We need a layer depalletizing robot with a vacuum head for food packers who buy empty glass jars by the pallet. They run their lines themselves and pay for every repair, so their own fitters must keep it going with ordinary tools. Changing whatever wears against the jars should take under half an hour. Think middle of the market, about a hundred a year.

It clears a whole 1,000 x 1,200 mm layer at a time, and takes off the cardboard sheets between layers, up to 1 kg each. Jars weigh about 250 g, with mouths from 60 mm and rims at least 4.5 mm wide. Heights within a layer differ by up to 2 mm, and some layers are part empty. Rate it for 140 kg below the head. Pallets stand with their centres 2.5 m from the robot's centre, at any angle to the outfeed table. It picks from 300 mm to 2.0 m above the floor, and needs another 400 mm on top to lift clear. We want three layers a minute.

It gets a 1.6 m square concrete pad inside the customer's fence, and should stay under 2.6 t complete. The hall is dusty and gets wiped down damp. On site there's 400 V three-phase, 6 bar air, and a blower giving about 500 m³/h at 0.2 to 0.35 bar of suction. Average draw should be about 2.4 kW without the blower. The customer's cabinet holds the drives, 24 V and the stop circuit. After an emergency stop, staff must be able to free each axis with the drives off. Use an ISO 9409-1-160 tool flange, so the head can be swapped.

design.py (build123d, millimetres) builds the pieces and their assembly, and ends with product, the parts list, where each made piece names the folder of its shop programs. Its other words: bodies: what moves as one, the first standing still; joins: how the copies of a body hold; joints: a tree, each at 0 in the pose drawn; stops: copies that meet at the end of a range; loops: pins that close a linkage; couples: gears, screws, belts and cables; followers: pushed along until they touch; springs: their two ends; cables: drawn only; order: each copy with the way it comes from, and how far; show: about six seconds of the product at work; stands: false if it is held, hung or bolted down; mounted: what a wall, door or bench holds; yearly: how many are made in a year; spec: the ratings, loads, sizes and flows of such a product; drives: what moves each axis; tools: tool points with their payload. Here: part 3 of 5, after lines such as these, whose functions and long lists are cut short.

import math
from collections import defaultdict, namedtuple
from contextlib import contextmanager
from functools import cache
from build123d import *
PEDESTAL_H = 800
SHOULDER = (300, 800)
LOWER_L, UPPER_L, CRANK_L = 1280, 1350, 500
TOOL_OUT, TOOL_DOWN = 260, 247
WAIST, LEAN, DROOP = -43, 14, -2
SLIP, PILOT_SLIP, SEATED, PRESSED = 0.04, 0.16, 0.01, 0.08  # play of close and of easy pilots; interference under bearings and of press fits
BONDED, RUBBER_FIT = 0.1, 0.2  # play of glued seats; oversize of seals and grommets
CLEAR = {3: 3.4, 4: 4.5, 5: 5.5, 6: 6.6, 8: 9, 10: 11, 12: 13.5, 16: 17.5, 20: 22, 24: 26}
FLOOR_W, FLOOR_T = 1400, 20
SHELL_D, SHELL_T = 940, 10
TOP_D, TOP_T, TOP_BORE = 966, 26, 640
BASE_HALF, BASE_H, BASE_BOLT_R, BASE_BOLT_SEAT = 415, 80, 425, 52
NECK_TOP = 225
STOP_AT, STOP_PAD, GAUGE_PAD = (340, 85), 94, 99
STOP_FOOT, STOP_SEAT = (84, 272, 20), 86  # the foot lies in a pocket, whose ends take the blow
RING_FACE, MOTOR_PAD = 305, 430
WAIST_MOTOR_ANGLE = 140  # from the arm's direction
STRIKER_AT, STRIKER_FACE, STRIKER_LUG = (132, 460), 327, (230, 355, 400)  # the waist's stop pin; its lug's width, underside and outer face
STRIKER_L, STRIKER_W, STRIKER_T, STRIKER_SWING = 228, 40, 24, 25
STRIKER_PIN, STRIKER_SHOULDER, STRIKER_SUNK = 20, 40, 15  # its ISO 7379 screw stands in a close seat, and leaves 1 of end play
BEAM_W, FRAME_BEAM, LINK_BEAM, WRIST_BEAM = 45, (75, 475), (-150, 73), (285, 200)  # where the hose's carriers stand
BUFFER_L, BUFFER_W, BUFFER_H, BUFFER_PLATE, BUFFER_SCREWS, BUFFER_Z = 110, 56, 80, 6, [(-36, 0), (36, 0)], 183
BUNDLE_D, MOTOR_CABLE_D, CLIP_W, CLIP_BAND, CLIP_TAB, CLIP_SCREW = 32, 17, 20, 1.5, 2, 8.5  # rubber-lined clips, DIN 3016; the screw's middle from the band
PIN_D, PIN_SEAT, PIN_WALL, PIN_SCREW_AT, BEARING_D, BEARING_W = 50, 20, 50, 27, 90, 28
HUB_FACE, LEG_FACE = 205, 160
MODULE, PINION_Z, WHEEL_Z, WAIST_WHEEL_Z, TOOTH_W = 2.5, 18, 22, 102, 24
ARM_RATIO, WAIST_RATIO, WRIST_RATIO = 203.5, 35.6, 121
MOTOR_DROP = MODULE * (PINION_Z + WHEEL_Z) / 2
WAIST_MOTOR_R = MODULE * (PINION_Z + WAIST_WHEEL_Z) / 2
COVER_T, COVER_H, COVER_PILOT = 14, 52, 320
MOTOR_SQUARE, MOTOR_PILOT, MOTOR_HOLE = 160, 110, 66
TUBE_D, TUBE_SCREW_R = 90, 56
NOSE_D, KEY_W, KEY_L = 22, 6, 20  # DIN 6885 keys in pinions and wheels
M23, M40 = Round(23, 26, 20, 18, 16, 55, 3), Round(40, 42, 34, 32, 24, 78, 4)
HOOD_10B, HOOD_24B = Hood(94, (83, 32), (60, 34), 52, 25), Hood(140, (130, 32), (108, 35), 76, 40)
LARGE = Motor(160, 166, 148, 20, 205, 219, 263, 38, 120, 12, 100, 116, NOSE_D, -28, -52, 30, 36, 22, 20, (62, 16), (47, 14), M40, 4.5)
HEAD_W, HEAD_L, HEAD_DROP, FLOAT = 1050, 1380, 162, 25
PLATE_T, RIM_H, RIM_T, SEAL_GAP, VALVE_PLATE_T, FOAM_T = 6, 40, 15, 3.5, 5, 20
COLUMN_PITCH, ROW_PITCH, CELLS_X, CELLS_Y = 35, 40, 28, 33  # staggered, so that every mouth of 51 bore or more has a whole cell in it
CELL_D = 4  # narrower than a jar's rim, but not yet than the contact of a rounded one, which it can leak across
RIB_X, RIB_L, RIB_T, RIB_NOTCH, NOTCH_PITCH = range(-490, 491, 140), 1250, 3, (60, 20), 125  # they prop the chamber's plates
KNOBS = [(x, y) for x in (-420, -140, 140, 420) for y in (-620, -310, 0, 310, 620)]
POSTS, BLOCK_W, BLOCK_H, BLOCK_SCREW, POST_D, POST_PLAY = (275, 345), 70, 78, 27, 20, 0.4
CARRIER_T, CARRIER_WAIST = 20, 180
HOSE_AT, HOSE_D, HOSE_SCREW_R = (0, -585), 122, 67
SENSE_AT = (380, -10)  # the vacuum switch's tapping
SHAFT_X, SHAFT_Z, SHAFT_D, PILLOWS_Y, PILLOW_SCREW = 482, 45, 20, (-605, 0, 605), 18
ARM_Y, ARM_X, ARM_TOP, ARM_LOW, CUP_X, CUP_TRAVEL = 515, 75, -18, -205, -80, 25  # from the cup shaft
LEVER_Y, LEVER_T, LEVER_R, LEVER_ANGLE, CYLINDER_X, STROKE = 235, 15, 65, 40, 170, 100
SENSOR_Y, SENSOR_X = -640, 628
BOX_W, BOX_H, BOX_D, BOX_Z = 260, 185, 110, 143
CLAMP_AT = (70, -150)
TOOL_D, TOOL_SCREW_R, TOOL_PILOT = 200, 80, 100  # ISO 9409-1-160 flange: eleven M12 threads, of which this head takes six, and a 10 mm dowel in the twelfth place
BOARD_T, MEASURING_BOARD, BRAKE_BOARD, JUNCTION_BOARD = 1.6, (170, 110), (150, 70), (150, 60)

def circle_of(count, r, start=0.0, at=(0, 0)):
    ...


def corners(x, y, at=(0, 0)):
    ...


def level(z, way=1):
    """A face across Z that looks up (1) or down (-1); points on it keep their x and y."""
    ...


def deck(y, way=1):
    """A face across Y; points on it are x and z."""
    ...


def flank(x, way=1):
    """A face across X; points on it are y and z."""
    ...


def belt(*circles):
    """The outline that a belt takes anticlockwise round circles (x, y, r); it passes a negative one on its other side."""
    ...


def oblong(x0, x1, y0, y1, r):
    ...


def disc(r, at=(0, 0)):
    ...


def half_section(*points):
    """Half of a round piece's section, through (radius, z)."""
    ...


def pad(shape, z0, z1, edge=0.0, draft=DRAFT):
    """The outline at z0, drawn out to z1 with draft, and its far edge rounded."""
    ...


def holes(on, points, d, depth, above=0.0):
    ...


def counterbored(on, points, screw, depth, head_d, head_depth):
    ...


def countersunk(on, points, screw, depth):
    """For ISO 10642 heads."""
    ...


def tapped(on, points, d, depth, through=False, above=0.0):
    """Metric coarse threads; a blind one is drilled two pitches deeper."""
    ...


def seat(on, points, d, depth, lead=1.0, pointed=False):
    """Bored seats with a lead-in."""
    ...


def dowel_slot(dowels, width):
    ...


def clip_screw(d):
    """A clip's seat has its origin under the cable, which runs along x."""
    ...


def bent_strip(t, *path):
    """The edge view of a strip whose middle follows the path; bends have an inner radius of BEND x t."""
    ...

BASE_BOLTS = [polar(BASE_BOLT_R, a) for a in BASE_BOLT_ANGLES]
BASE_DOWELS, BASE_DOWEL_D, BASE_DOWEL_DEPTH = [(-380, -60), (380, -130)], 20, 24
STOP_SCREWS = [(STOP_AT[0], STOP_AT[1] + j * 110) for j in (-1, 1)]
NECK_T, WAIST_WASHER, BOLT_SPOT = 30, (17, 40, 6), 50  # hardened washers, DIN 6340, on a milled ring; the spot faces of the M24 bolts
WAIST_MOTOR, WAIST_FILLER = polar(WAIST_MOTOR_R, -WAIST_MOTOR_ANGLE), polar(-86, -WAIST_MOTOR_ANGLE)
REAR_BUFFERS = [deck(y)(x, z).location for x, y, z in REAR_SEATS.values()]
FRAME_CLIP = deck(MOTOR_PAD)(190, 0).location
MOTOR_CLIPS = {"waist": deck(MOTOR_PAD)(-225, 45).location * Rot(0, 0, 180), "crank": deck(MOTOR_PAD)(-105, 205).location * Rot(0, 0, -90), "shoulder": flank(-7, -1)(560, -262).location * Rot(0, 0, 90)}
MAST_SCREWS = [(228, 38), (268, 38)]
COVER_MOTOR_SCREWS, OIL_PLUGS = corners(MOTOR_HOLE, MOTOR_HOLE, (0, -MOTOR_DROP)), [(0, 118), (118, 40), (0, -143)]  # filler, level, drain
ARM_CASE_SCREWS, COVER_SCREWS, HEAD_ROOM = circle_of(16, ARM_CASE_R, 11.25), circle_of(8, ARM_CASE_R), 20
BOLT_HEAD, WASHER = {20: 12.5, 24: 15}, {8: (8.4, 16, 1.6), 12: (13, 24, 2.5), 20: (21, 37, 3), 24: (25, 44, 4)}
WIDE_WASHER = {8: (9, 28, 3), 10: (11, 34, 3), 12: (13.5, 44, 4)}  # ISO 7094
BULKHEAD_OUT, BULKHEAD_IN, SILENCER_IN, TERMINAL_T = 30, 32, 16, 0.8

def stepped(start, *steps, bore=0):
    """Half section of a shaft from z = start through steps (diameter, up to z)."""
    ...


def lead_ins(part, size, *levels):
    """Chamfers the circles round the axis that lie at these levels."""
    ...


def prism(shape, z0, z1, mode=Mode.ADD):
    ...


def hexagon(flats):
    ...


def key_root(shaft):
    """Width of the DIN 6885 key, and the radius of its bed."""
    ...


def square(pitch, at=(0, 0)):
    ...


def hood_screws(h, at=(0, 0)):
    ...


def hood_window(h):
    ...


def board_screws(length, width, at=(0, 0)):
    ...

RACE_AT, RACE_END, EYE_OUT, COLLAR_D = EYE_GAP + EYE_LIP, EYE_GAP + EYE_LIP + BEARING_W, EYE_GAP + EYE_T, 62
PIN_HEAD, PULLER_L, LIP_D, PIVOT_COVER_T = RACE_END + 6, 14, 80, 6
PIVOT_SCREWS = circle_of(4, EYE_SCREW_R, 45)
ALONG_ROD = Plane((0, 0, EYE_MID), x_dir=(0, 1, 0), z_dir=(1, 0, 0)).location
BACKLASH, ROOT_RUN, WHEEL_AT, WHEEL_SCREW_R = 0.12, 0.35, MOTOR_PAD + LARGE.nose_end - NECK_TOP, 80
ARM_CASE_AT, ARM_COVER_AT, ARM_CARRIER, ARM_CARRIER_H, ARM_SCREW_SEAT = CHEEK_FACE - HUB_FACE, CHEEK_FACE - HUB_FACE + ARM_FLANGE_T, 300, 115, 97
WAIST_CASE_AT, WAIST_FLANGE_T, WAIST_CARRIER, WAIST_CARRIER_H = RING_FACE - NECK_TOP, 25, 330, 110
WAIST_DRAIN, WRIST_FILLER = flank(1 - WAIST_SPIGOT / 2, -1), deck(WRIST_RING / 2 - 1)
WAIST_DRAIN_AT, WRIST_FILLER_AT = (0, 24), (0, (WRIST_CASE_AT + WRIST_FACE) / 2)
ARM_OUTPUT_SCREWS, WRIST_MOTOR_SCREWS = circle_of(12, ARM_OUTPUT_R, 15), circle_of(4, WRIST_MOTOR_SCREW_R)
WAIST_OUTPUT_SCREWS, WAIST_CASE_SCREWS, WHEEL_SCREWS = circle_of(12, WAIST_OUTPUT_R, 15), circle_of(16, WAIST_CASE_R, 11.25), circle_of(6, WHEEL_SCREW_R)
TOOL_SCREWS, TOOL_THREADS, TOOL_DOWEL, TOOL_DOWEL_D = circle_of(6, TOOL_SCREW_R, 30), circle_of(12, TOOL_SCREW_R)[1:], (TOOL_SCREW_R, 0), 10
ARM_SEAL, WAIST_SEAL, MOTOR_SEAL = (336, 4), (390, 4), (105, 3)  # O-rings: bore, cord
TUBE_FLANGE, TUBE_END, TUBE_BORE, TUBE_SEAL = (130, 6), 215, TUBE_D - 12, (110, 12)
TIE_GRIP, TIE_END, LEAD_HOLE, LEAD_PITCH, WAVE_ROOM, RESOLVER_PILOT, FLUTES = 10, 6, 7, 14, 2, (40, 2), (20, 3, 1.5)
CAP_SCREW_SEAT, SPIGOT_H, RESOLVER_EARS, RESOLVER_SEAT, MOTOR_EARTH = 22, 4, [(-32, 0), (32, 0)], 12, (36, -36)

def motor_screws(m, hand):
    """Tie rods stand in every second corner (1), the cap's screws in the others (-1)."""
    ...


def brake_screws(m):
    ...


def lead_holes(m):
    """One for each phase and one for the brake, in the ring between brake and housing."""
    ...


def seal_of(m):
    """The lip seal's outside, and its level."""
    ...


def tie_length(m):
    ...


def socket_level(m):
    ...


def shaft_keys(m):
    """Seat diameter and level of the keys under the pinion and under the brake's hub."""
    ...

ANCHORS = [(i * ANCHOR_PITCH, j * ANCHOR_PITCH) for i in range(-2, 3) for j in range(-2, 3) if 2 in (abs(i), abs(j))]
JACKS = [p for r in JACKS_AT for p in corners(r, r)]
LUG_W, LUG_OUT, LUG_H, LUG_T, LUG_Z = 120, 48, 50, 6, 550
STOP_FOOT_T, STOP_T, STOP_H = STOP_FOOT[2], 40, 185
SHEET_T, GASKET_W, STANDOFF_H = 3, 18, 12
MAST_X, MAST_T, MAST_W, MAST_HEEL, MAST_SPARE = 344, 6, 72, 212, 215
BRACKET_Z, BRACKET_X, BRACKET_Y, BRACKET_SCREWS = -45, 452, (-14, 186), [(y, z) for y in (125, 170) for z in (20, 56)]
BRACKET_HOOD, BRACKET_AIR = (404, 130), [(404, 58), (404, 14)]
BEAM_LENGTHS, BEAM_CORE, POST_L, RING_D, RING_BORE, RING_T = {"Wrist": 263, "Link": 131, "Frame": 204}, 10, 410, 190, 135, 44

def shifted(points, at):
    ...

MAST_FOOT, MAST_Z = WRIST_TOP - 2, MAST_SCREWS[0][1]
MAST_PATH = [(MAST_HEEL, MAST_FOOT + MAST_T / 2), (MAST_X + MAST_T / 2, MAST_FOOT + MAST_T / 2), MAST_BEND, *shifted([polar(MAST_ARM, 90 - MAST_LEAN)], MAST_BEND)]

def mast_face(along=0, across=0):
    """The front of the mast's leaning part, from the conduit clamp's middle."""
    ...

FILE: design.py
def make_mast():
    with BuildPart() as p:
        prism(bent_strip(MAST_T, *MAST_PATH), MAST_Z - MAST_W / 2, MAST_Z + MAST_W / 2)
        holes(deck(MAST_FOOT + MAST_T), MAST_SCREWS, CLEAR[8], MAST_T)
        holes(flank(MAST_X + MAST_T), BRACKET_SCREWS + [(MAST_SPARE, z) for _, z in BRACKET_SCREWS[:2]], CLEAR[6], MAST_T)
        holes(mast_face, CLAMP_SCREWS, CLEAR[6], MAST_T)
    return p.part


BRACKET_PATH = [(MAST_X + MAST_T + SHEET_T / 2, -MAST_Z - MAST_W / 2), (MAST_X + MAST_T + SHEET_T / 2, -BRACKET_Z), (BRACKET_X, -BRACKET_Z)]  # seen from above
FROM_ABOVE = Plane((0, 0, 0), x_dir=(1, 0, 0), z_dir=(0, 1, 0))


def make_connector_bracket():
    face = level(BRACKET_Z + SHEET_T / 2)
    with BuildPart() as p:
        extrude(FROM_ABOVE.offset(BRACKET_Y[0]) * bent_strip(SHEET_T, *BRACKET_PATH), BRACKET_Y[1] - BRACKET_Y[0], dir=(0, 1, 0))
        extrude(Plane.YZ.offset(MAST_X) * oblong(BRACKET_Y[0] - 10, BRACKET_SCREWS[0][0] - 22, BRACKET_Z + 28, MAST_W + 20, 6), 10, dir=(1, 0, 0), mode=Mode.SUBTRACT)
        prism(Pos(*BRACKET_HOOD) * Rot(0, 0, 90) * hood_window(HOOD_10B), BRACKET_Z - SHEET_T, BRACKET_Z + SHEET_T, Mode.SUBTRACT)
        holes(face, shifted([s[::-1] for s in hood_screws(HOOD_10B)], BRACKET_HOOD), CLEAR[4], SHEET_T)
        holes(face, BRACKET_AIR, 16.5, SHEET_T)
        holes(flank(MAST_X + MAST_T + SHEET_T), BRACKET_SCREWS, CLEAR[6], SHEET_T)
    return p.part


def beam_section():
    """45 x 45 profile with four 10 mm slots and a core hole for M12."""
    half = BEAM_W / 2
    slot = [(half, -5.1), (half - 5, -5.1), (half - 5, -10), (half - 8, -10), (half - 12.5, -5)]
    side = [(half - 2, -half), (half, 2 - half), *slot, *((x, -y) for x, y in reversed(slot))]
    return [(x * c - y * s, x * s + y * c) for c, s in ((1, 0), (0, 1), (-1, 0), (0, -1)) for x, y in side]


def make_beam(length, carries_post=False):
    with BuildPart() as p:
        prism(Face(Wire.make_polygon(beam_section())), 0, length)
        holes(level(length), [(0, 0)], BEAM_CORE, length)
        tapped(level(0, -1), [(0, 0)], 12, 30, through=True)
        if carries_post:
            holes(deck(BEAM_W / 2), [(0, length - BEAM_W / 2)], CLEAR[12], BEAM_W)
        else:
            tapped(level(length), [(0, 0)], 12, 30, through=True)
    return p.part


def make_hose_ring():
    with BuildPart() as p:
        revolve(Plane.XZ * oblong(RING_BORE / 2, RING_D / 2 - 4, -RING_T / 2, RING_T / 2, 10), Axis.Z)
        add(Plane((0, -RING_D / 2, 0), z_dir=(0, 1, 0)) * Solid.revolve(stepped(-22, (12, 0), (40, 14)), 360, Axis.Z))
    return p.part


# ================================================================ Vacuum head

RIM_LOW, GASKET_T = -PLATE_T - RIM_H, 5
VALVE_TOP = RIM_LOW - SEAL_GAP
VALVE_LOW = VALVE_TOP - VALVE_PLATE_T
CELL_ROWS = [ROW_PITCH * (k - (CELLS_Y - 1) / 2) for k in range(CELLS_Y)]
STRIPS = [(COLUMN_PITCH * (k - (CELLS_X - 1) / 2), (-1) ** k * ROW_PITCH / 4) for k in range(CELLS_X)]
CELLS, VALVE_D, STRIP_W, STRIP_H = [(x, y + row) for x, y in STRIPS for row in CELL_ROWS], 8, 17, 16
BLOCKS, BLOCK_SCREWS, CARRIER_AT, CHAMBER_H = corners(*POSTS), corners(BLOCK_SCREW, BLOCK_SCREW), HEAD_DROP - CARRIER_T, -PLATE_T - VALVE_TOP
# Each block hangs on a washer under its post. The spring holds the bush down by its flange; the bush is short and has play, so that the head tilts and doesn't jam when one corner lands first
BUSH_D, BUSH_H, BUSH_FLANGE, HANGS_AT, SPRING_SEAT = 26, 11, 3, FLOAT + 10 + WIDE_WASHER[10][2], BLOCK_H - 8
POST_COLLAR, POST_FLATS, POST_COLLAR_AT, POST_END = 38, 32, CARRIER_AT - 8, HEAD_DROP + 18
POST_SPRING = {"wire": 3.5, "outer": 33, "active_coils": 6, "free_length": 76, "fitted_length": POST_COLLAR_AT - SPRING_SEAT, "ends": "closed"}
HOSE_SCREWS, HOSE_BORE, HOSE_FLANGE, NECK_H, TAIL_TOP, HOSE_TOP, RIB_PITCH = circle_of(6, HOSE_SCREW_R, 30), 100, (150, 8), 36, 115, 650, 13
HOSE_THREAD, HOSE_PITCH = 113, 2.309  # G4, ISO 228

PILLOW_W, PILLOW_H, PILLOW_T = 48, 40, 22
PILLOW_SCREWS = [(SHAFT_X + i * PILLOW_SCREW, y) for y in PILLOWS_Y for i in (-1, 1)]
SHAFT_END, CROSS_PIN, HUB_R, BAR_W, BAR_T, FOOT_T = 618, 6, 26, 30, 25, 8
BAR_SCREWS, CYLINDER_POST_SCREWS = [ARM_X - 7.5, ARM_X + 7.5], [-32, 0]
CYLINDER_Z = SHAFT_Z + polar(LEVER_R, LEVER_ANGLE)[1]
CYLINDER_L, EYE_W = SHAFT_X + polar(LEVER_R, LEVER_ANGLE)[0] - CYLINDER_X, 16
BARREL_D, SWITCH_AT, SWITCH_L = 27, (52, 52 + STROKE), 22
SENSOR_T, SENSOR_W, SENSOR_FOOT, SENSOR_LEG, SENSOR_ROD = 6, 36, [(465, SENSOR_Y), (492, SENSOR_Y)], 575, (12, -225, 200)
SENSOR_SCREWS, HOLDER_Z, EYE_SCREWS = [(SENSOR_Y, -42), (SENSOR_Y, -76)], (-8, -110), (-200, -218)
RIM_SCREW_Z, RIM_PORTS = (-10, 10), (175, 230)
BOX_SCREWS, BOX_LID, BOX_WALL_T = [(x, HEAD_DROP - CARRIER_T / 2 - BOX_Z) for x in (-100, -35, 35, 100)], 20, 4
BOX_LID_SCREWS, JUNCTION_AT, VALVES_AT = corners(BOX_W / 2 - 10, BOX_H / 2 - 10), (0, 52), (10, -48)
BOX_GLANDS = [(-1, (58, 30), 25), (-1, (8, 30), 25), (1, (8, 30), 16)]  # end of the box, place, thread
EXHAUST = (1, (-62, 40), 16)  # the valve terminal's ejectors and valves blow out through a tube and a silencer in the far end
VALVE_PLACES, VALVE_H, TUBES_OUT = (-48, -24, 0, 24, 48), 52, 76
TUBE_HOLES, TUBE_SLOT, SENSE_H = [(x + u, 0) for x in VALVE_PLACES for u in ((-5, 5) if x else (0,))], (54, 7), 20
VALVE_SCREWS, CLAMP_SCREWS, CLAMP_H = [(-70, 0), (70, 0)], [(-40, 0), (40, 0)], 36
CONDUIT_D, CONDUIT_CORE, CONDUIT_WALL, CONDUIT_PITCH, CONDUIT_BEND = 51, 43, 1.2, 11, 70
CONDUIT_PATH = [*((CLAMP_AT[0], CLAMP_AT[1] + y, HEAD_DROP + CLAMP_H) for y in (22, -65)), (100, -535, 110), (130, -315, 630)]


def both_ends(points):
    """Points of the right cup shaft's gear, and those of the left, which is the same turned half round."""
    return [*points, *((-x, -y) for x, y in points)]


def head_outline(inset=0.0):
    return oblong(inset - HEAD_W / 2, HEAD_W / 2 - inset, inset - HEAD_L / 2, HEAD_L / 2 - inset, 3)


def make_top_plate():
    face = level(0)
    with BuildPart() as p:
        prism(head_outline(), -PLATE_T, 0)
        holes(face, [HOSE_AT], HOSE_BORE, PLATE_T)
        holes(face, KNOBS, CLEAR[8], PLATE_T)
        holes(face, [s for at in BLOCKS for s in shifted(BLOCK_SCREWS, at)] + shifted(HOSE_SCREWS, HOSE_AT) + SENSOR_FOOT, CLEAR[6], PLATE_T)
        holes(face, both_ends([(CYLINDER_X + x, -LEVER_Y) for x in CYLINDER_POST_SCREWS]), CLEAR[6], PLATE_T)
        holes(face, both_ends(PILLOW_SCREWS), CLEAR[5], PLATE_T)
        tapped(face, [SENSE_AT], 5, PLATE_T, through=True)
    return p.part


def make_rim_end():
    with BuildPart() as p:
        Box(HEAD_W, RIM_H, RIM_T)
        countersunk(level(RIM_T / 2), [(i * (HEAD_W - RIM_T) / 2, y) for i in (-1, 1) for y in RIM_SCREW_Z], 5, RIM_T)
        tapped(level(RIM_T / 2), [(i * RIM_PORTS[0], 0) for i in (-1, 1)], 8, RIM_T, through=True)
    return p.part


def make_rim_side():
    length = HEAD_L - 2 * RIM_T
    with BuildPart() as p:
        Box(length, RIM_H, RIM_T)
        for end in (-1, 1):
            tapped(flank(end * length / 2, end), [(y, 0) for y in RIM_SCREW_Z], 5, 13)
        tapped(level(RIM_T / 2), [(i * RIM_PORTS[1], 0) for i in (-1, 1)], 8, RIM_T, through=True)
    return p.part


def make_gasket():
    with BuildPart() as p:
        prism(head_outline() - head_outline(RIM_T), 0, GASKET_T)
    return p.part


def make_valve_plate():
    with BuildPart() as p:
        prism(Face(head_outline().outer_wire(), [disc(VALVE_D / 2, c).outer_wire() for c in CELLS]), 0, VALVE_PLATE_T)
        countersunk(level(0, -1), KNOBS, 6, VALVE_PLATE_T)
    return p.part


def make_foam():
    with BuildPart() as p:
        prism(Face(head_outline().outer_wire(), [disc(CELL_D / 2, c).outer_wire() for c in CELLS]), -FOAM_T, 0)
    return p.part


def make_valve_strip():
    with BuildPart() as p:
        prism(oblong(-STRIP_W / 2, STRIP_W / 2, CELL_ROWS[0] - 12, CELL_ROWS[-1] + 12, 0), 0, STRIP_H)
        holes(level(STRIP_H), [(0, y) for y in CELL_ROWS], VALVE_D, STRIP_H)
    return p.part


def make_chamber_rib():
    """Its notches let the air across."""
    wide, deep = RIB_NOTCH
    with BuildPart() as p:
        prism(oblong(-RIB_L / 2, RIB_L / 2, -CHAMBER_H, 0, 2), -RIB_T / 2, RIB_T / 2)
        for x in range(0, RIB_L, NOTCH_PITCH):
            prism(Pos(x + (NOTCH_PITCH - RIB_L) / 2) * oblong(-wide / 2, wide / 2, -deep, deep, 8), -RIB_T / 2, RIB_T / 2, Mode.SUBTRACT)
    return p.part


def make_chamber_spacer():
    with BuildPart() as p:
        revolve(stepped(0, (16, CHAMBER_H)), Axis.Z)
        lead_ins(p.part, 0.5, 0, CHAMBER_H)
        tapped(level(CHAMBER_H), [(0, 0)], 8, 17)
        tapped(level(0, -1), [(0, 0)], 6, 13)
    return p.part


def make_star_knob():
    with BuildPart() as p:
        lobes = [circle for k in range(6) for circle in ((*polar(14, 60 * k), 6), (*polar(23, 60 * k + 30), -6.5))]
        add(pad(belt(*lobes), 17, 28, 2.5, 0))
        revolve(half_section((0, -20), (4, -20), (4, 0), (9, 0), (9, 12), (14, 17), (0, 17)), Axis.Z)
    return p.part


def make_guide_block():
    with BuildPart() as p:
        prism(oblong(-BLOCK_W / 2, BLOCK_W / 2, -BLOCK_W / 2, BLOCK_W / 2, 2), 0, BLOCK_H)
        holes(level(0, -1), [(0, 0)], WIDE_WASHER[10][1] + 4, HANGS_AT)
        holes(level(BLOCK_H), [(0, 0)], POST_SPRING["outer"] + 1, BLOCK_H - SPRING_SEAT + BUSH_FLANGE)
        seat(level(SPRING_SEAT - BUSH_FLANGE), [(0, 0)], BUSH_D, BLOCK_H, 0.5)
        holes(level(BLOCK_H), BLOCK_SCREWS, CLEAR[6], BLOCK_H)
    return p.part


def make_post_bush():
    with BuildPart() as p:
        revolve(stepped(-BUSH_H, (BUSH_D + PRESSED, -BUSH_FLANGE), (POST_SPRING["outer"], 0), bore=POST_D), Axis.Z)
        lead_ins(p.part, 0.8, -BUSH_H, 0)
    return p.part


def make_post():
    with BuildPart() as p:
        revolve(stepped(HANGS_AT, (POST_D - POST_PLAY, POST_COLLAR_AT), (POST_COLLAR, CARRIER_AT), (CLEAR[12] - 0.3, HEAD_DROP - 4), (9.5, HEAD_DROP), (12, POST_END)), Axis.Z)
        lead_ins(p.part, 1, HANGS_AT, POST_END)
        for side in (1, -1):
            prism(Pos(side * (POST_FLATS / 2 + 5)) * oblong(-5, 5, -20, 20, 0), POST_COLLAR_AT, CARRIER_AT, Mode.SUBTRACT)
        tapped(level(HANGS_AT, -1), [(0, 0)], 10, 25)
    return p.part


def make_carrier():
    x, y = POSTS
    quarter = [(CARRIER_WAIST + 60, BOX_W / 2 + 4, -60), (x, y, 32), (80, CARRIER_WAIST + 65, -60)]
    half = [*quarter, *((-u, v, r) for u, v, r in reversed(quarter))]
    with BuildPart() as p:
        prism(belt(*half, *((-u, -v, r) for u, v, r in half)) - disc(TOOL_PILOT / 2), 0, CARRIER_T)
        holes(level(CARRIER_T), TOOL_SCREWS, CLEAR[12], CARRIER_T)
        prism(dowel_slot([(0, 0), TOOL_DOWEL], TOOL_DOWEL_D), 0, CARRIER_T, Mode.SUBTRACT)  # sets the angle; the ring centres
        holes(level(CARRIER_T), BLOCKS, CLEAR[12], CARRIER_T)
        tapped(level(CARRIER_T), shifted(CLAMP_SCREWS, CLAMP_AT), 6, CARRIER_T, through=True)
        tapped(flank(CARRIER_WAIST), [(u, CARRIER_T / 2) for u, _ in BOX_SCREWS], 6, 15)
    return p.part


def make_centring_ring():
    """Pressed into the carrier, it stands 5 into the flange's pilot, short of the screw heads there."""
    with BuildPart() as p:
        revolve(stepped(5 - CARRIER_T, (TOOL_PILOT + PRESSED, -1), (TOOL_PILOT - SLIP, 5), bore=80), Axis.Z)
        lead_ins(p.part, 1, 5 - CARRIER_T, 5)
    return p.part


def make_hose_flange():
    with BuildPart() as p:
        revolve(stepped(0, HOSE_FLANGE, (HOSE_THREAD + 6, 16), (HOSE_THREAD - 3.5, 20), (HOSE_THREAD, NECK_H), bore=HOSE_BORE), Axis.Z)
        lead_ins(p.part, 1.2, NECK_H)
        holes(level(0, -1), [(0, 0)], MOTOR_SEAL[0] + 2 * MOTOR_SEAL[1], 0.8 * MOTOR_SEAL[1])  # for the same O-ring as under the motors
        holes(level(HOSE_FLANGE[1]), HOSE_SCREWS, CLEAR[6], HOSE_FLANGE[1])
    return p.part


def make_hose_coupling():
    with BuildPart() as p:
        revolve(stepped(22, (130, 28), (150, 39), (146, 41), (150, 52), (128, 62), (HOSE_D - 6 + RUBBER_FIT, TAIL_TOP), bore=HOSE_BORE), Axis.Z)
        holes(level(22, -1), [(0, 0)], HOSE_THREAD, NECK_H - 22)
        for point in circle_of(4, 74, 20):  # claws
            prism(disc(6, point), 28.5, 51.5)
    return p.part


def make_hose():
    bore, ribs = HOSE_D / 2 - 3, [64 + RIB_PITCH * k for k in range(4, (HOSE_TOP - 64) // RIB_PITCH)]
    with BuildPart() as p:
        revolve(half_section((bore, 62), (bore + 1.5, 62), *((bore + r, z + u) for z in ribs for r, u in ((1.5, 0), (4, 1.5), (4, 3), (1.5, 4.5))), (bore + 1.5, HOSE_TOP), (bore, HOSE_TOP)), Axis.Z)
    return p.part


def make_hose_clamp():
    with BuildPart() as p:
        revolve(stepped(70, (HOSE_D + 6, 94), bore=HOSE_D - 3 - 2 * RUBBER_FIT), Axis.Z)
        for side in (-1, 1):
            add(Solid.make_cylinder(7, 44, Plane((side * (HOSE_D / 2 + 7), -22, 82), z_dir=(0, 1, 0))))
    return p.part


def make_pillow_block():
    with BuildPart() as p:
        prism(oblong(-PILLOW_W / 2, PILLOW_W / 2, -PILLOW_H / 2, PILLOW_H / 2, 2) - disc(SHAFT_D / 2 + 0.03), -PILLOW_T / 2, PILLOW_T / 2)
        holes(deck(PILLOW_H / 2), [(-PILLOW_SCREW, 0), (PILLOW_SCREW, 0)], CLEAR[5], PILLOW_H)
    return p.part


def make_cup_shaft():
    with BuildPart() as p:
        prism(disc(SHAFT_D / 2), -SHAFT_END, SHAFT_END)
        holes(deck(SHAFT_D / 2), [(0, z) for z in (-ARM_Y, LEVER_Y, ARM_Y)], CROSS_PIN, SHAFT_D)
    return p.part


def pinned_bore(thick):
    seat(level(thick / 2), [(0, 0)], SHAFT_D, thick, 0.5)
    holes(deck(2 * HUB_R), [(0, 0)], CROSS_PIN, 4 * HUB_R)


def make_cup_hub():
    tip, top = ARM_X + BAR_W / 2, ARM_TOP + 22
    with BuildPart() as p:
        prism(belt((0, 0, HUB_R), (36, ARM_TOP - 14, -14), (tip - 2, ARM_TOP + 2, 2), (tip - 8, top - 8, 8), (44, top + 22, -22)), -BAR_T / 2, BAR_T / 2)
        pinned_bore(BAR_T)
        holes(deck(top), [(x, 0) for x in BAR_SCREWS], CLEAR[6], top - ARM_TOP)
    return p.part


def make_cup_arm():
    length = ARM_TOP - ARM_LOW
    with BuildPart() as p:
        Box(BAR_W, BAR_T, length)
        for end in (-1, 1):
            tapped(level(end * length / 2, end), [(x - ARM_X, 0) for x in BAR_SCREWS], 6, 16)
    return p.part


def make_cup_foot():
    with BuildPart() as p:
        prism(belt((CUP_X, 0, 16), (ARM_X + BAR_W / 2 - 2, 2 - BAR_T / 2, 2), (ARM_X + BAR_W / 2 - 2, BAR_T / 2 - 2, 2)), -FOOT_T, 0)
        holes(level(0), [(x, 0) for x in BAR_SCREWS], CLEAR[6], FOOT_T)
        holes(level(0), [(CUP_X, 0)], 16.5, FOOT_T)
    return p.part


PLUNGER_TOP, PLUNGER_HEX, PLUNGER_SEAT, PLUNGER_END, FITTING_H = 12, -FOOT_T - 8, -80, -128, 14  # from the top of the foot


def make_plunger_sleeve():
    with BuildPart() as p:
        prism(hexagon(22), PLUNGER_HEX, -FOOT_T)
        prism(disc(8), -FOOT_T, PLUNGER_TOP)
        holes(level(PLUNGER_TOP), [(0, 0)], 10.06, PLUNGER_TOP - PLUNGER_HEX)
    return p.part


def make_plunger_rod():
    with BuildPart() as p:
        revolve(stepped(PLUNGER_END, (20, PLUNGER_SEAT), (12, PLUNGER_HEX - CUP_TRAVEL), (10, PLUNGER_TOP), (14, PLUNGER_TOP + 16), bore=5), Axis.Z)
        holes(level(PLUNGER_END, -1), [(0, 0)], 10, 11)
    return p.part


def make_cup_fitting():
    with BuildPart() as p:
        revolve(stepped(-FITTING_H - 6, (14, -FITTING_H), (28, 0), (10, 9), bore=5), Axis.Z)
    return p.part


def make_suction_cup():
    with BuildPart() as p:
        revolve(half_section((6.75, 0), (14, 0), (17, -5), (14.5, -9), (17, -13), (14.5, -17), (17, -21), (14, -24), (16, -28), (14.5, -28), (10, -22), (10, -7), (6.75, -6)), Axis.Z)
    return p.part


def make_lever():
    tip = polar(LEVER_R, LEVER_ANGLE)
    with BuildPart() as p:
        prism(belt((0, 0, HUB_R), (*polar(47, LEVER_ANGLE - 40), -18), (*tip, 11), (*polar(47, LEVER_ANGLE + 40), -18)), -LEVER_T / 2, LEVER_T / 2)
        pinned_bore(LEVER_T)
        tapped(level(LEVER_T / 2), [tip], 6, LEVER_T, through=True)
    return p.part


def make_cylinder_post():
    with BuildPart() as p:
        prism(belt((CYLINDER_POST_SCREWS[0] - 12, 2, 2), (10, 2, 2), (0, CYLINDER_Z, 12), (CYLINDER_POST_SCREWS[0] - 8, 22, 6)), -LEVER_T / 2, LEVER_T / 2)
        tapped(level(LEVER_T / 2), [(0, CYLINDER_Z)], 6, LEVER_T, through=True)
        tapped(deck(0, -1), [(x, 0) for x in CYLINDER_POST_SCREWS], 6, 14)
    return p.part


def pinned_eye(at):
    add(Solid.make_cylinder(10, EYE_W, Plane((-EYE_W / 2, 0, at), z_dir=(1, 0, 0))))
    holes(flank(EYE_W / 2), [(0, at)], 8, EYE_W)


def make_cylinder():
    with BuildPart() as p:
        revolve(stepped(6, (14, 14), (30, 40), (BARREL_D, 40 + STROKE + 24), (30, 40 + STROKE + 46), (22, 40 + STROKE + 64)), Axis.Z)
        revolve(stepped(40, (25, 40 + STROKE + 20), (10.06, 40 + STROKE + 64)), Axis.Z, mode=Mode.SUBTRACT)
        pinned_eye(0)
    return p.part


def make_cylinder_switch():
    r = BARREL_D / 2
    with BuildPart() as p:
        prism(disc(r + 1.5) - disc(r - 0.02) - oblong(-2 * r, 2 * r, -2 * r, -4, 0), -6, 6)  # its clip
        prism(oblong(-4, 4, r + 0.2, r + 9, 1), -SWITCH_L / 2, SWITCH_L / 2)
    return p.part


def make_piston_rod():
    with BuildPart() as p:
        revolve(stepped(40 + STROKE, (24.94, 40 + STROKE + 20), (10, CYLINDER_L - 42), (15, CYLINDER_L - 6)), Axis.Z)
        pinned_eye(CYLINDER_L)
    return p.part


SENSOR_PATH = [(SENSOR_FOOT[0][0] - 14, SENSOR_T / 2), (SENSOR_LEG, SENSOR_T / 2), (SENSOR_LEG, SENSOR_SCREWS[1][1] - 16)]  # seen from the front
HOLDER_PATH = [(SENSOR_X + 16, HOLDER_Z[0]), (SENSOR_LEG + SENSOR_T, HOLDER_Z[0]), (SENSOR_LEG + SENSOR_T, HOLDER_Z[1]), (SENSOR_X + 16, HOLDER_Z[1])]
SENSOR_SIDE = Plane.XZ.offset(-SENSOR_Y - SENSOR_W / 2)


def make_sensor_bracket():
    with BuildPart() as p:
        extrude(SENSOR_SIDE * bent_strip(SENSOR_T, *SENSOR_PATH), SENSOR_W, dir=(0, -1, 0))
        holes(level(SENSOR_T), SENSOR_FOOT, CLEAR[6], SENSOR_T)
        holes(flank(SENSOR_LEG + SENSOR_T / 2), SENSOR_SCREWS, CLEAR[6], SENSOR_T)
    return p.part


def make_sensor_holder():
    with BuildPart() as p:
        extrude(SENSOR_SIDE * bent_strip(SENSOR_T, *HOLDER_PATH), SENSOR_W, dir=(0, -1, 0))
        holes(level(0), [(SENSOR_X, SENSOR_Y)], SENSOR_ROD[0] + 0.4, 10 - HOLDER_Z[1])
        holes(flank(SENSOR_LEG + 1.5 * SENSOR_T), SENSOR_SCREWS, CLEAR[6], SENSOR_T)
    return p.part


def make_sensor_rod():
    d, low, high = SENSOR_ROD
    with BuildPart() as p:
        prism(disc(d / 2), low, high)
        tapped(flank(d / 2), [(0, z) for z in EYE_SCREWS], 3, d, through=True)
    return p.part


def make_photo_sensor():
    with BuildPart() as p:
        prism(oblong(SENSOR_ROD[0] / 2, SENSOR_ROD[0] / 2 + 15, -22, 8, 2), EYE_SCREWS[1] - 24, EYE_SCREWS[0] + 6)
        holes(flank(SENSOR_ROD[0] / 2 + 15), [(0, z) for z in EYE_SCREWS], CLEAR[3], 15)
    return p.part


def box_shell(inset=0.0):
    return oblong(inset - BOX_W / 2, BOX_W / 2 - inset, inset - BOX_H / 2, BOX_H / 2 - inset, 8 - inset)


def tube_slot(more=0.0):
    x, r = TUBE_SLOT
    return belt((-x, 0, r + more), (x, 0, r + more))


def make_box():
    rim = BOX_D - BOX_LID
    with BuildPart() as p:
        prism(box_shell(), 0, rim)
        prism(box_shell(BOX_WALL_T), BOX_WALL_T, rim, Mode.SUBTRACT)
        for points, r, top in ((BOX_LID_SCREWS, 8, rim), (board_screws(*JUNCTION_BOARD, JUNCTION_AT), 3.5, STANDOFF_H), (shifted(VALVE_SCREWS, VALVES_AT), 7, STANDOFF_H)):
            add([Solid.make_cylinder(r, top - 1, Plane((*s, 1))) for s in points])
        holes(level(rim), BOX_LID_SCREWS, 4, 16)
        holes(level(STANDOFF_H), board_screws(*JUNCTION_BOARD, JUNCTION_AT), 3, 8)
        holes(level(STANDOFF_H), shifted(VALVE_SCREWS, VALVES_AT), 4, 10)
        holes(level(BOX_WALL_T), BOX_SCREWS, CLEAR[6], BOX_WALL_T)
        for end, at, d in (*BOX_GLANDS, EXHAUST):
            holes(flank(end * BOX_W / 2, end), [at], d, BOX_WALL_T)
        extrude(deck(-BOX_H / 2)(VALVES_AT[0], TUBES_OUT) * tube_slot(), BOX_WALL_T, dir=(0, 1, 0), mode=Mode.SUBTRACT)
    return p.part


def make_tube_grommet():
    with BuildPart() as p:
        for more, z0, z1 in ((3, 0, 3), (RUBBER_FIT / 2, -BOX_WALL_T, 0), (1, -BOX_WALL_T - 1.5, -BOX_WALL_T)):
            prism(tube_slot(more), z0, z1)
        holes(level(3), TUBE_HOLES, 6, BOX_WALL_T + 5)
    return p.part


def make_sense_fitting():
    with BuildPart() as p:
        revolve(stepped(-5, (5, 0), (10, SENSE_H), bore=2.5), Axis.Z)
    return p.part


def make_box_lid():
    rim = BOX_D - BOX_LID
    with BuildPart() as p:
        add(pad(box_shell(), rim, BOX_D, 4, 1))
        prism(box_shell(BOX_WALL_T), rim, BOX_D - BOX_WALL_T, Mode.SUBTRACT)
        add([Solid.make_cylinder(7.5, BOX_LID - 3, Plane((*s, rim))) for s in BOX_LID_SCREWS])
        counterbored(level(BOX_D), BOX_LID_SCREWS, 4, BOX_LID, 8, 6)
    return p.part


def make_valve_terminal():
    with BuildPart() as p:
        prism(oblong(-78, 78, -32, 32, 3), 0, 12)
        for x in VALVE_PLACES:
            prism(oblong(x - 10, x + 10, -30, 30, 2), 12, VALVE_H)
        holes(level(12), VALVE_SCREWS, CLEAR[4], 12)
    return p.part


def make_conduit_clamp():
    with BuildPart() as p:
        prism(oblong(-48, 48, -22, 22, 4), 0, 8)
        for y0, y1, r in ((-22, 22, 29.5), (-18, -8, 33), (8, 18, 33)):
            add(Solid.make_cylinder(r, y1 - y0, Plane((0, y0, CLAMP_H), z_dir=(0, 1, 0))))
        holes(deck(22), [(0, CLAMP_H)], CONDUIT_D, 44)
        holes(level(8), CLAMP_SCREWS, CLEAR[6], 8)
    return p.part


def make_conduit():
    """The length that turns with the head."""
    root, crest = (CONDUIT_CORE - CONDUIT_WALL) / 2, (CONDUIT_D + RUBBER_FIT) / 2
    rib = Solid.revolve(half_section((root, -3), (crest, -2), (crest, 2), (root, 3)), 360, Axis.Z)
    with BuildPart() as p:
        with BuildLine() as line:
            FilletPolyline(*CONDUIT_PATH, radius=CONDUIT_BEND)
        path = line.wire()
        across = lambda run: Plane(path @ (run / path.length), z_dir=path % (run / path.length))
        sweep(across(0) * (disc(CONDUIT_CORE / 2) - disc(CONDUIT_CORE / 2 - CONDUIT_WALL)), path)
        add([across(run).location * rib for run in range(5, int(path.length) - 4, CONDUIT_PITCH)])
    return p.part


# ================================================================ Where each copy sits, which body carries it, and the order in which it goes in

# Screws, tie rods and the elbow shaft's stud are set in thread locker; screws that open into oil or vacuum, the motors' joints
# and the cable tube's flange get liquid sealant; lip seals are plain rings, as they sit on their shafts; no join says so
PLACES, BODIES, JOINS, STEPS = defaultdict(list), {"stand": []}, [], [[]]
JOINTS, LOOPS, COUPLES, FOLLOWERS, STOPS, SPRINGS, DRIVES = [], [], [], [], [], [], []
FLIP, UP, DOWN = Rot(180, 0, 0), (0, 0, 1), (0, 0, -1)

ELBOW, = shifted([polar(LOWER_L, 90 - LEAN)], SHOULDER)
WRIST_PIVOT, = shifted([polar(UPPER_L, -DROOP)], ELBOW)
STAND = Pos(0, 0, PEDESTAL_H)
UPRIGHT = STAND * Rot(0, 0, WAIST)
SIDE = UPRIGHT * Plane.XZ.location
LOWER, CRANK = SIDE * Pos(*SHOULDER) * Rot(0, 0, 90 - LEAN), SIDE * Pos(*SHOULDER) * Rot(0, 0, -DROOP)
LINK, WRIST = SIDE * Pos(*ELBOW), SIDE * Pos(*WRIST_PIVOT)
UPPER = LINK * Rot(0, 0, -DROOP)
FLANGE = Pos((WRIST * Pos(TOOL_OUT, -TOOL_DOWN)).position)
HEAD = FLANGE * Pos(0, 0, -HEAD_DROP)


def point(at, x=0.0, y=0.0, z=0.0):
    return [round(v, 4) for v in (at * Pos(x, y, z)).position]


def toward(at, x=0.0, y=0.0, z=0.0):
    return [round(v, 7) for v in (at * Pos(x, y, z)).position - at.position]


def spots(at, on, points):
    return [at * on(*p).location for p in points]


def place(body, name, *places):
    names = [f"{name}-{len(PLACES[name]) + k + 1}" for k in range(len(places))]
    PLACES[name] += places
    BODIES.setdefault(body, []).extend(names)
    return names


def step(names, way, travel, **words):
    STEPS[-1].append({"put": names, **({"from": list(way), "travel": travel} if STEPS[-1] else {}), **words})
    return names


def put(body, name, at, travel=0, way=UP, join=None, **words):
    """One copy, or a list of them, that comes in along a direction of its own; join is (how, to which copy)."""
    places = at if isinstance(at, list) else [at]
    names = step(place(body, name, *places), toward(places[0], *way), travel, **words)
    JOINS.extend([n, join[1], join[0]] for n in names if join)
    return names if isinstance(at, list) else names[0]


def screws(body, size, places, kind="Cap screw", beyond=10):
    return put(body, f"{kind} {size}", places, float(size.split("x")[1]) + beyond)


@contextmanager
def group(name, way, travel):
    """What is built aside, and goes in as one."""
    STEPS.append([])
    yield
    steps = STEPS.pop()
    STEPS[-1].append({"group": name, "steps": steps})
    STEPS[-1].append({"put": ["@" + name], **({"from": list(way), "travel": travel} if STEPS[-1][1:] else {})})


def hinge(name, on, moves, at, way=UP, **words):
    JOINTS.append({"name": name, "type": "hinge", "on": on, "moves": moves, "at": point(at), "axis": toward(at, *way), **words})


def slide(name, on, moves, at, low, high, between, **words):
    JOINTS.append({"name": name, "type": "slide", "on": on, "moves": moves, "at": point(at), "axis": toward(at, *UP), "range": [low, high], **words})
    STOPS.extend({"joint": name, "at": end, "between": pair} for end, pair in zip((low, high), between))


def loop(a, b, at):
    LOOPS.append({"between": [a, b], "at": point(at), "axis": toward(at, *UP)})


def spring(name, a, b, length):
    at = PLACES[name.rsplit("-", 1)[0]][-1]
    SPRINGS.append({"copy": name, "from": [a, point(at)], "to": [b, point(at, z=length)]})


def bearing(name, at, inner, outer, travel, way=UP, shaft=None, bore=None):
    rings = step(place(inner, f"{name} inner ring", at) + place(outer, f"{name} outer ring", at), toward(at, *way), travel)
    JOINS.extend([ring, other, "press"] for ring, other in zip(rings, (shaft, bore)) if other)


def facing(at, z, side, xy=(0, 0), angle=0.0):
    """A face across a link that looks to its right (1) or left (-1)."""
    return at * Pos(*xy, z) * Rot(0, 0, angle) * Rot(90 - 90 * side, 0, 0)


def eye_bearing(at, host, body, eye):
    """Pressed against the eye's lip on the bench; the seal keeps the spacer on the axis until the pin is in."""
    bearing("Pivot bearing", at * Pos(0, 0, RACE_AT), host, body, 60, bore=eye)
    put(body, "Eye seal", at, 30, DOWN, ("press", eye))
    put(host, "Pivot spacer", at, 30, DOWN)


def ear_bearing(at, host, body, ear):
    """The spacer goes into its seal, and the bearing is pressed home against it."""
    put(body, "Pivot seal", at, 70, join=("press", ear))
    put(host, "Pivot spacer", at, 70)
    bearing("Pivot bearing", at * Pos(0, 0, RACE_AT), host, body, 60, bore=ear)


def pivot(at, host, body, pin="Pivot pin", screw="M16x80", cover="Pivot cover", nut=False, join=None, travel=120):
    put(host, pin, at, travel, join=join)
    if nut:
        put(host, "Nut M16", at * Pos(0, 0, PIN_SCREW_AT), 40)
    elif screw:
        screws(host, screw, [at * Pos(0, 0, PIN_SCREW_AT)])
    put(body, cover, at, 30 if screw else 220)
    screws(body, "M5x16", spots(at, level(EYE_OUT + PIVOT_COVER_T), PIVOT_SCREWS))


def rod(body, tube, eye, start, ends, pressed_into=None):
    """Two eyes welded to a tube, and pinned to the links that ends names; they face opposite ways if their pins do."""
    first, second = ends.values()
    with group(body, toward(first, *UP) if first.z_axis.direction.dot(second.z_axis.direction) > 0 else toward(first, y=-1), 160):
        middle = put(body, tube, first * ALONG_ROD * Pos(0, 0, start))
        eyes = [put(body, eye, at, 40, (-1, 0, 0), ("weld", middle)) for at in (first, second)]
        for (host, at), name in zip(ends.items(), eyes):
            eye_bearing(at, host, body, name)
    for k, (host, at) in enumerate(ends.items()):
        pivot(at, host, body, **({"pin": "Rod pin", "screw": "M16x120", "join": ("press", pressed_into[k])} if pressed_into else {}))
    near, far = ends
    hinge(body, near, body, first)
    loop(body, far, second)


def key(body, shaft, at):
    width, bed = key_root(shaft)
    put(body, f"Key {width}x{KEY_L}", at * Pos(bed), 20, (1, 0, 0))


def geared_shaft(body, gear, at):
    """Gear and end washer on a shaft's keyed nose; at is the gear's face against the shoulder."""
    name = put(body, gear, at, 35)
    put(body, "Wide washer M8", at * Pos(0, 0, TOOTH_W), 10)
    screws(body, "M8x20", [at * Pos(0, 0, TOOTH_W + WIDE_WASHER[8][2])])
    return name


def socket(body, at, length, s=M23):
    kind = "Cable" if s == M23 else "Power"
    put(body, f"{kind} socket", at, 15)
    screws(body, f"M{s.screw}x{length}", spots(at, level(3), square(s.screws)), beyond=s.height + 5)
    put(body, f"{kind} plug", at, 20)


def earth(body, screw, at):
    """A protective conductor on a screw of its own; the face under it stays bare."""
    put(body, f"Ring terminal {screw[:2]}", at, 10)
    screws(body, screw, [at * Pos(0, 0, TERMINAL_T)])


def buffers(body, places):
    for at in places:
        put(body, "Buffer", at, 20)
        screws(body, "M8x20", spots(at, level(BUFFER_PLATE), BUFFER_SCREWS), beyond=BUFFER_H - 15)


def clips(body, places, d=BUNDLE_D, travel=30):
    for at in places:
        put(body, "Harness clip" if d == BUNDLE_D else "Cable clip", at, travel)
        screws(body, "M8x16", spots(at, level(CLIP_TAB), [clip_screw(d)]))


MOTORS = {}


def motor(axis, body, m, at, brake, turn=0.0):
    """Builds a servo motor; gives its stator and its rotor."""
    size, rotor, spin, inside = "Arm" if m == LARGE else "Wrist", f"{axis} rotor", at * Rot(0, 0, turn), m.rear - SPIGOT_H
    flange = put(body, f"{size} motor flange", at)
    put(body, f"{size} wave spring", at * Pos(0, 0, m.front - m.front_bearing[1] - WAVE_ROOM), 35)  # preloads both bearings, and lets the shaft grow
    with group(rotor, toward(at, *UP), 140):
        shaft = put(rotor, f"{size} motor shaft", spin)
        magnets = put(rotor, f"{size} rotor", spin, 220, join=("press", shaft))
        bearing(f"{size} front bearing", at * Pos(0, 0, m.front - m.front_bearing[1]), rotor, body, 90, DOWN, shaft)
        for d, z in shaft_keys(m):
            key(rotor, d, spin * Pos(0, 0, z))
    put(body, f"{size} shaft seal", at * Pos(0, 0, seal_of(m)[1]), 70, DOWN, ("press", flange))
    with group(f"{axis} stator", toward(at, *UP), 260):
        housing = put(body, f"{size} motor housing", at)
        stator = put(body, f"{size} stator", at, 180, DOWN, ("glue", housing))
    step(place(rotor, f"{brake} disc", spin) + place(body, brake, at), toward(at, *UP), 100)
    bearing(f"{size} rear bearing", at * Pos(0, 0, inside), rotor, body, 60, shaft=shaft)
    shield = put(body, f"{size} motor shield", at, 60)
    put(body, "Lead bush", spots(at, level(m.shield), lead_holes(m)), 25, join=("press", shield))
    screws(body, f"M5x{tie_length(m)}", spots(at, level(m.shield + TIE_END), motor_screws(m, 1)), "Tie rod")
    put(body, "Nut M5", spots(at, level(m.shield), motor_screws(m, 1)), 15)
    screws(body, "M5x30", spots(at, level(m.shield), brake_screws(m)))
    core, _ = step(place(rotor, "Resolver rotor", spin * Pos(0, 0, m.shield)) + place(body, "Resolver stator", at * Pos(0, 0, m.shield)), toward(at, *UP), 35)
    JOINS.append([core, shaft, "glue"])
    screws(body, "M4x12", spots(at, level(m.shield + 3), RESOLVER_EARS))
    earth(body, "M4x6", at * Pos(*MOTOR_EARTH, m.shield) * Rot(0, 0, 180))
    put(body, f"{size} motor cap", at, 40)
    screws(body, "M4x30", spots(at, level(m.shield + CAP_SCREW_SEAT), motor_screws(m, -1)))
    hinge(rotor, body, rotor, at)
    MOTORS[axis] = body, m, at
    return [stator, magnets]


def motor_socket(axis):
    body, m, at = MOTORS[axis]
    socket(body, at * deck(-m.flats / 2, -1)(0, socket_level(m)).location, 10, m.socket)


def geared_motor(axis, at, wheel, teeth, ratings, brake, clocked=0):
    """An arm motor whose pinion meets the wheel on its +y side; clocked turns its socket away from -y."""
    turn = 90 + 180 / PINION_Z
    with group(f"{axis} motor", toward(at, *UP), 100):
        parts = motor(axis, "frame", LARGE, at * Rot(0, 0, clocked), brake, turn - clocked)
        pinion = geared_shaft(f"{axis} rotor", "Pinion", at * Rot(0, 0, turn) * Pos(0, 0, LARGE.nose_at) * FLIP)
        put("frame", "Pilot O-ring", at * Pos(0, 0, -5), in_place="opened")
    screws("frame", "M10x35", spots(at, level(LARGE.front), corners(MOTOR_HOLE, MOTOR_HOLE)))
    motor_socket(axis)
    COUPLES.append({"follows": f"{axis} rotor", "drive": f"{axis} input", "ratio": -teeth / PINION_Z, "between": [pinion, wheel]})
    DRIVES.append({"joint": axis, "by": parts, "rated": ratings[0], "peak": ratings[1], "speed": ratings[2], "brake": True})


def build_pedestal():
    plate = put("stand", "Floor plate", Pos())
    shell = put("stand", "Pedestal shell", Pos(0, 0, FLOOR_T), 50, join=("weld", plate))
    flange = put("stand", "Pedestal flange", STAND * Pos(0, 0, -TOP_T), 50, join=("weld", shell))
    put("stand", "Pedestal lug", Pos(0, -math.sqrt((SHELL_D / 2) ** 2 - (LUG_W / 2 - LUG_T / 2) ** 2), LUG_Z), 60, (0, -1, 0), ("weld", shell))
    screws("stand", "M20x55", spots(Pos(), level(55), ANCHORS), "Anchor stud")  # bonded 170 deep in the concrete, and drawn from the floor up
    put("stand", "Washer M20", spots(Pos(), level(FLOOR_T), ANCHORS), 50)
    put("stand", "Nut M20", spots(Pos(), level(FLOOR_T + WASHER[20][2]), ANCHORS), 50)
    put("stand", "Nut M20", spots(Pos(), level(FLOOR_T), JACKS), 30)
    screws("stand", "M20x50", spots(Pos(), level(50), JACKS), "Bolt")
    put("stand", "Dowel 20x40", spots(STAND, level(-20), BASE_DOWELS), 40, join=("press", flange))

def build_waist():
    fixed, turning = STAND * Pos(0, 0, NECK_TOP), UPRIGHT * Pos(0, 0, NECK_TOP)
    spin = turning * Rot(0, 0, WAIST_MOTOR_ANGLE)
    with group("body", UP, 100):
        frame = put("frame", "Frame", SIDE)
        with group("waist reducer", DOWN, 180):
            _, output, shaft = step(place("frame", "Waist reducer case", turning) + place("stand", "Waist reducer output", fixed) + place("waist input", "Waist reducer input", spin), UP, 0)
            wheel = put("waist input", "Waist wheel", spin * Pos(0, 0, WHEEL_AT), 30)
            screws("waist input", "M8x35", spots(spin, level(WHEEL_AT + TOOTH_W), WHEEL_SCREWS), "Flat screw")
            put("stand", "Tube seal", fixed * Pos(0, 0, -5), 20, DOWN, ("press", output))
            put("frame", "Oil plug", spots(turning, WAIST_DRAIN, [WAIST_DRAIN_AT]), 25)
            put("frame", "Waist O-ring", turning * Pos(0, 0, WAIST_CASE_AT - 0.4 * WAIST_SEAL[1]), 120)
        screws("frame", "M12x45", spots(turning, level(WAIST_CASE_AT - WAIST_FLANGE_T, -1), WAIST_CASE_SCREWS))
        put("stand", "Base", STAND, 100, DOWN)
        put("stand", "Hard washer M16", spots(fixed, level(-NECK_T, -1), WAIST_OUTPUT_SCREWS), 20)
        screws("stand", "M16x60", spots(fixed, level(-NECK_T - WAIST_WASHER[2], -1), WAIST_OUTPUT_SCREWS))
    for at in spots(STAND, level(BASE_BOLT_SEAT), BASE_BOLTS):
        put("stand", "Washer M24", at, 70)
        screws("stand", "M24x80", [at * Pos(0, 0, WASHER[24][2])], "Bolt", 60)
    with group("stop", UP, 30):
        foot = put("stand", "Stop foot", STAND * Pos(*STOP_AT, STOP_SEAT))
        wedge = put("stand", "Stop wedge", STAND * Pos(STOP_AT[0] - STOP_T / 2, STOP_AT[1], STOP_SEAT + STOP_FOOT_T) * Plane.YZ.location, 30, (0, 1, 0), ("weld", foot))
    screws("stand", "M16x45", spots(STAND, level(STOP_SEAT + STOP_FOOT_T), STOP_SCREWS))  # 55 kN on the far one when the pin folds
    deck_at = UPRIGHT * Rot(0, 0, WAIST_MOTOR_ANGLE) * Pos(0, 0, MOTOR_PAD)
    tube = put("frame", "Cable tube", deck_at, TUBE_END + 20)
    screws("frame", "M6x16", spots(deck_at, level(TUBE_FLANGE[1]), circle_of(4, TUBE_SCREW_R, 45)))
    put("frame", "Harness grommet", STAND * Pos(0, 0, MOTOR_PAD + TUBE_FLANGE[1]), 35, join=("press", tube))
    put("frame", "Oil plug", spots(SIDE, deck(MOTOR_PAD), [WAIST_FILLER]), 25)
    buffers("frame", [SIDE * at for at in REAR_BUFFERS])
    clips("frame", [SIDE * FRAME_CLIP])
    clips("frame", [SIDE * at for at in MOTOR_CLIPS.values()], MOTOR_CABLE_D)
    striker = facing(SIDE, STRIKER_FACE, 1, STRIKER_AT)
    pin = put("stop pin", "Stop pin", striker * Pos(0, 0, 0.5), 90)
    put("frame", "Stop screw", striker * Pos(0, 0, -STRIKER_SUNK), 120)
    hinge("stop pin", "frame", "stop pin", striker, range=[-STRIKER_SWING, STRIKER_SWING])
    STOPS.extend({"joint": "stop pin", "at": end, "between": [pin, frame]} for end in (-STRIKER_SWING, STRIKER_SWING))
    FOLLOWERS.append({"joint": "stop pin", "between": [pin, wedge], "pushed": True})
    hinge("waist", "stand", "frame", fixed, range=[-180 - WAIST - 90, 180 - WAIST - 90])  # the blower's hose slides in its rings, and is cut to the cell's sweep
    hinge("waist input", "frame", "waist input", turning)
    COUPLES.append({"follows": "waist input", "drive": "waist", "ratio": -WAIST_RATIO, "between": [shaft, output], "unit": True})
    geared_motor("waist", deck_at * Pos(WAIST_MOTOR_R) * Rot(0, 0, 90), wheel, WAIST_WHEEL_Z, (3100, 7800, 95), "Waist brake")  # what the reducer bears; the brake gives 6,050


def arm_drive(axis, body, link, side):
    outward = Pos(0, 0, side * HUB_FACE) * Rot(0, 90 - 90 * side, 0)
    at = SIDE * Pos(*SHOULDER) * outward
    spin, cover = at * Rot(0, 0, -90), at * Pos(0, 0, ARM_COVER_AT)
    _, output, shaft = step(place("frame", "Arm reducer case", at) + place(body, "Arm reducer output", link * outward) + place(f"{axis} input", "Arm reducer input", spin), toward(at, *UP), 180)
    screws(body, "M16x130", spots(link * outward, level(ARM_SCREW_SEAT), ARM_OUTPUT_SCREWS))
    key(f"{axis} input", NOSE_D, spin * Pos(0, 0, ARM_COVER_AT + TOOTH_W / 2))
    wheel = geared_shaft(f"{axis} input", "Arm wheel", spin * Pos(0, 0, ARM_COVER_AT))
    screws("frame", "M12x40", spots(cover, level(0), ARM_CASE_SCREWS))
    put("frame", "Cover O-ring", cover * Pos(0, 0, -0.4 * ARM_SEAL[1]), 50)
    put("frame", "Gear cover", cover, 60)
    put("frame", "Washer M8", spots(cover, level(COVER_T), COVER_SCREWS), 10)
    screws("frame", "M8x30", spots(cover, level(COVER_T + WASHER[8][2]), COVER_SCREWS))
    put("frame", "Oil plug", spots(cover, level(COVER_H), OIL_PLUGS), 25)
    hinge(f"{axis} input", "frame", f"{axis} input", at)
    COUPLES.append({"follows": f"{axis} input", "drive": axis, "ratio": -side * ARM_RATIO, "between": [shaft, output], "unit": True})
    geared_motor(axis, cover * Pos(0, -MOTOR_DROP, COVER_H), wheel, WHEEL_Z, (5500, 15000, 60), "Arm brake", -90 * side)  # what the motor gives through 249:1, at the speed that the buffers allow
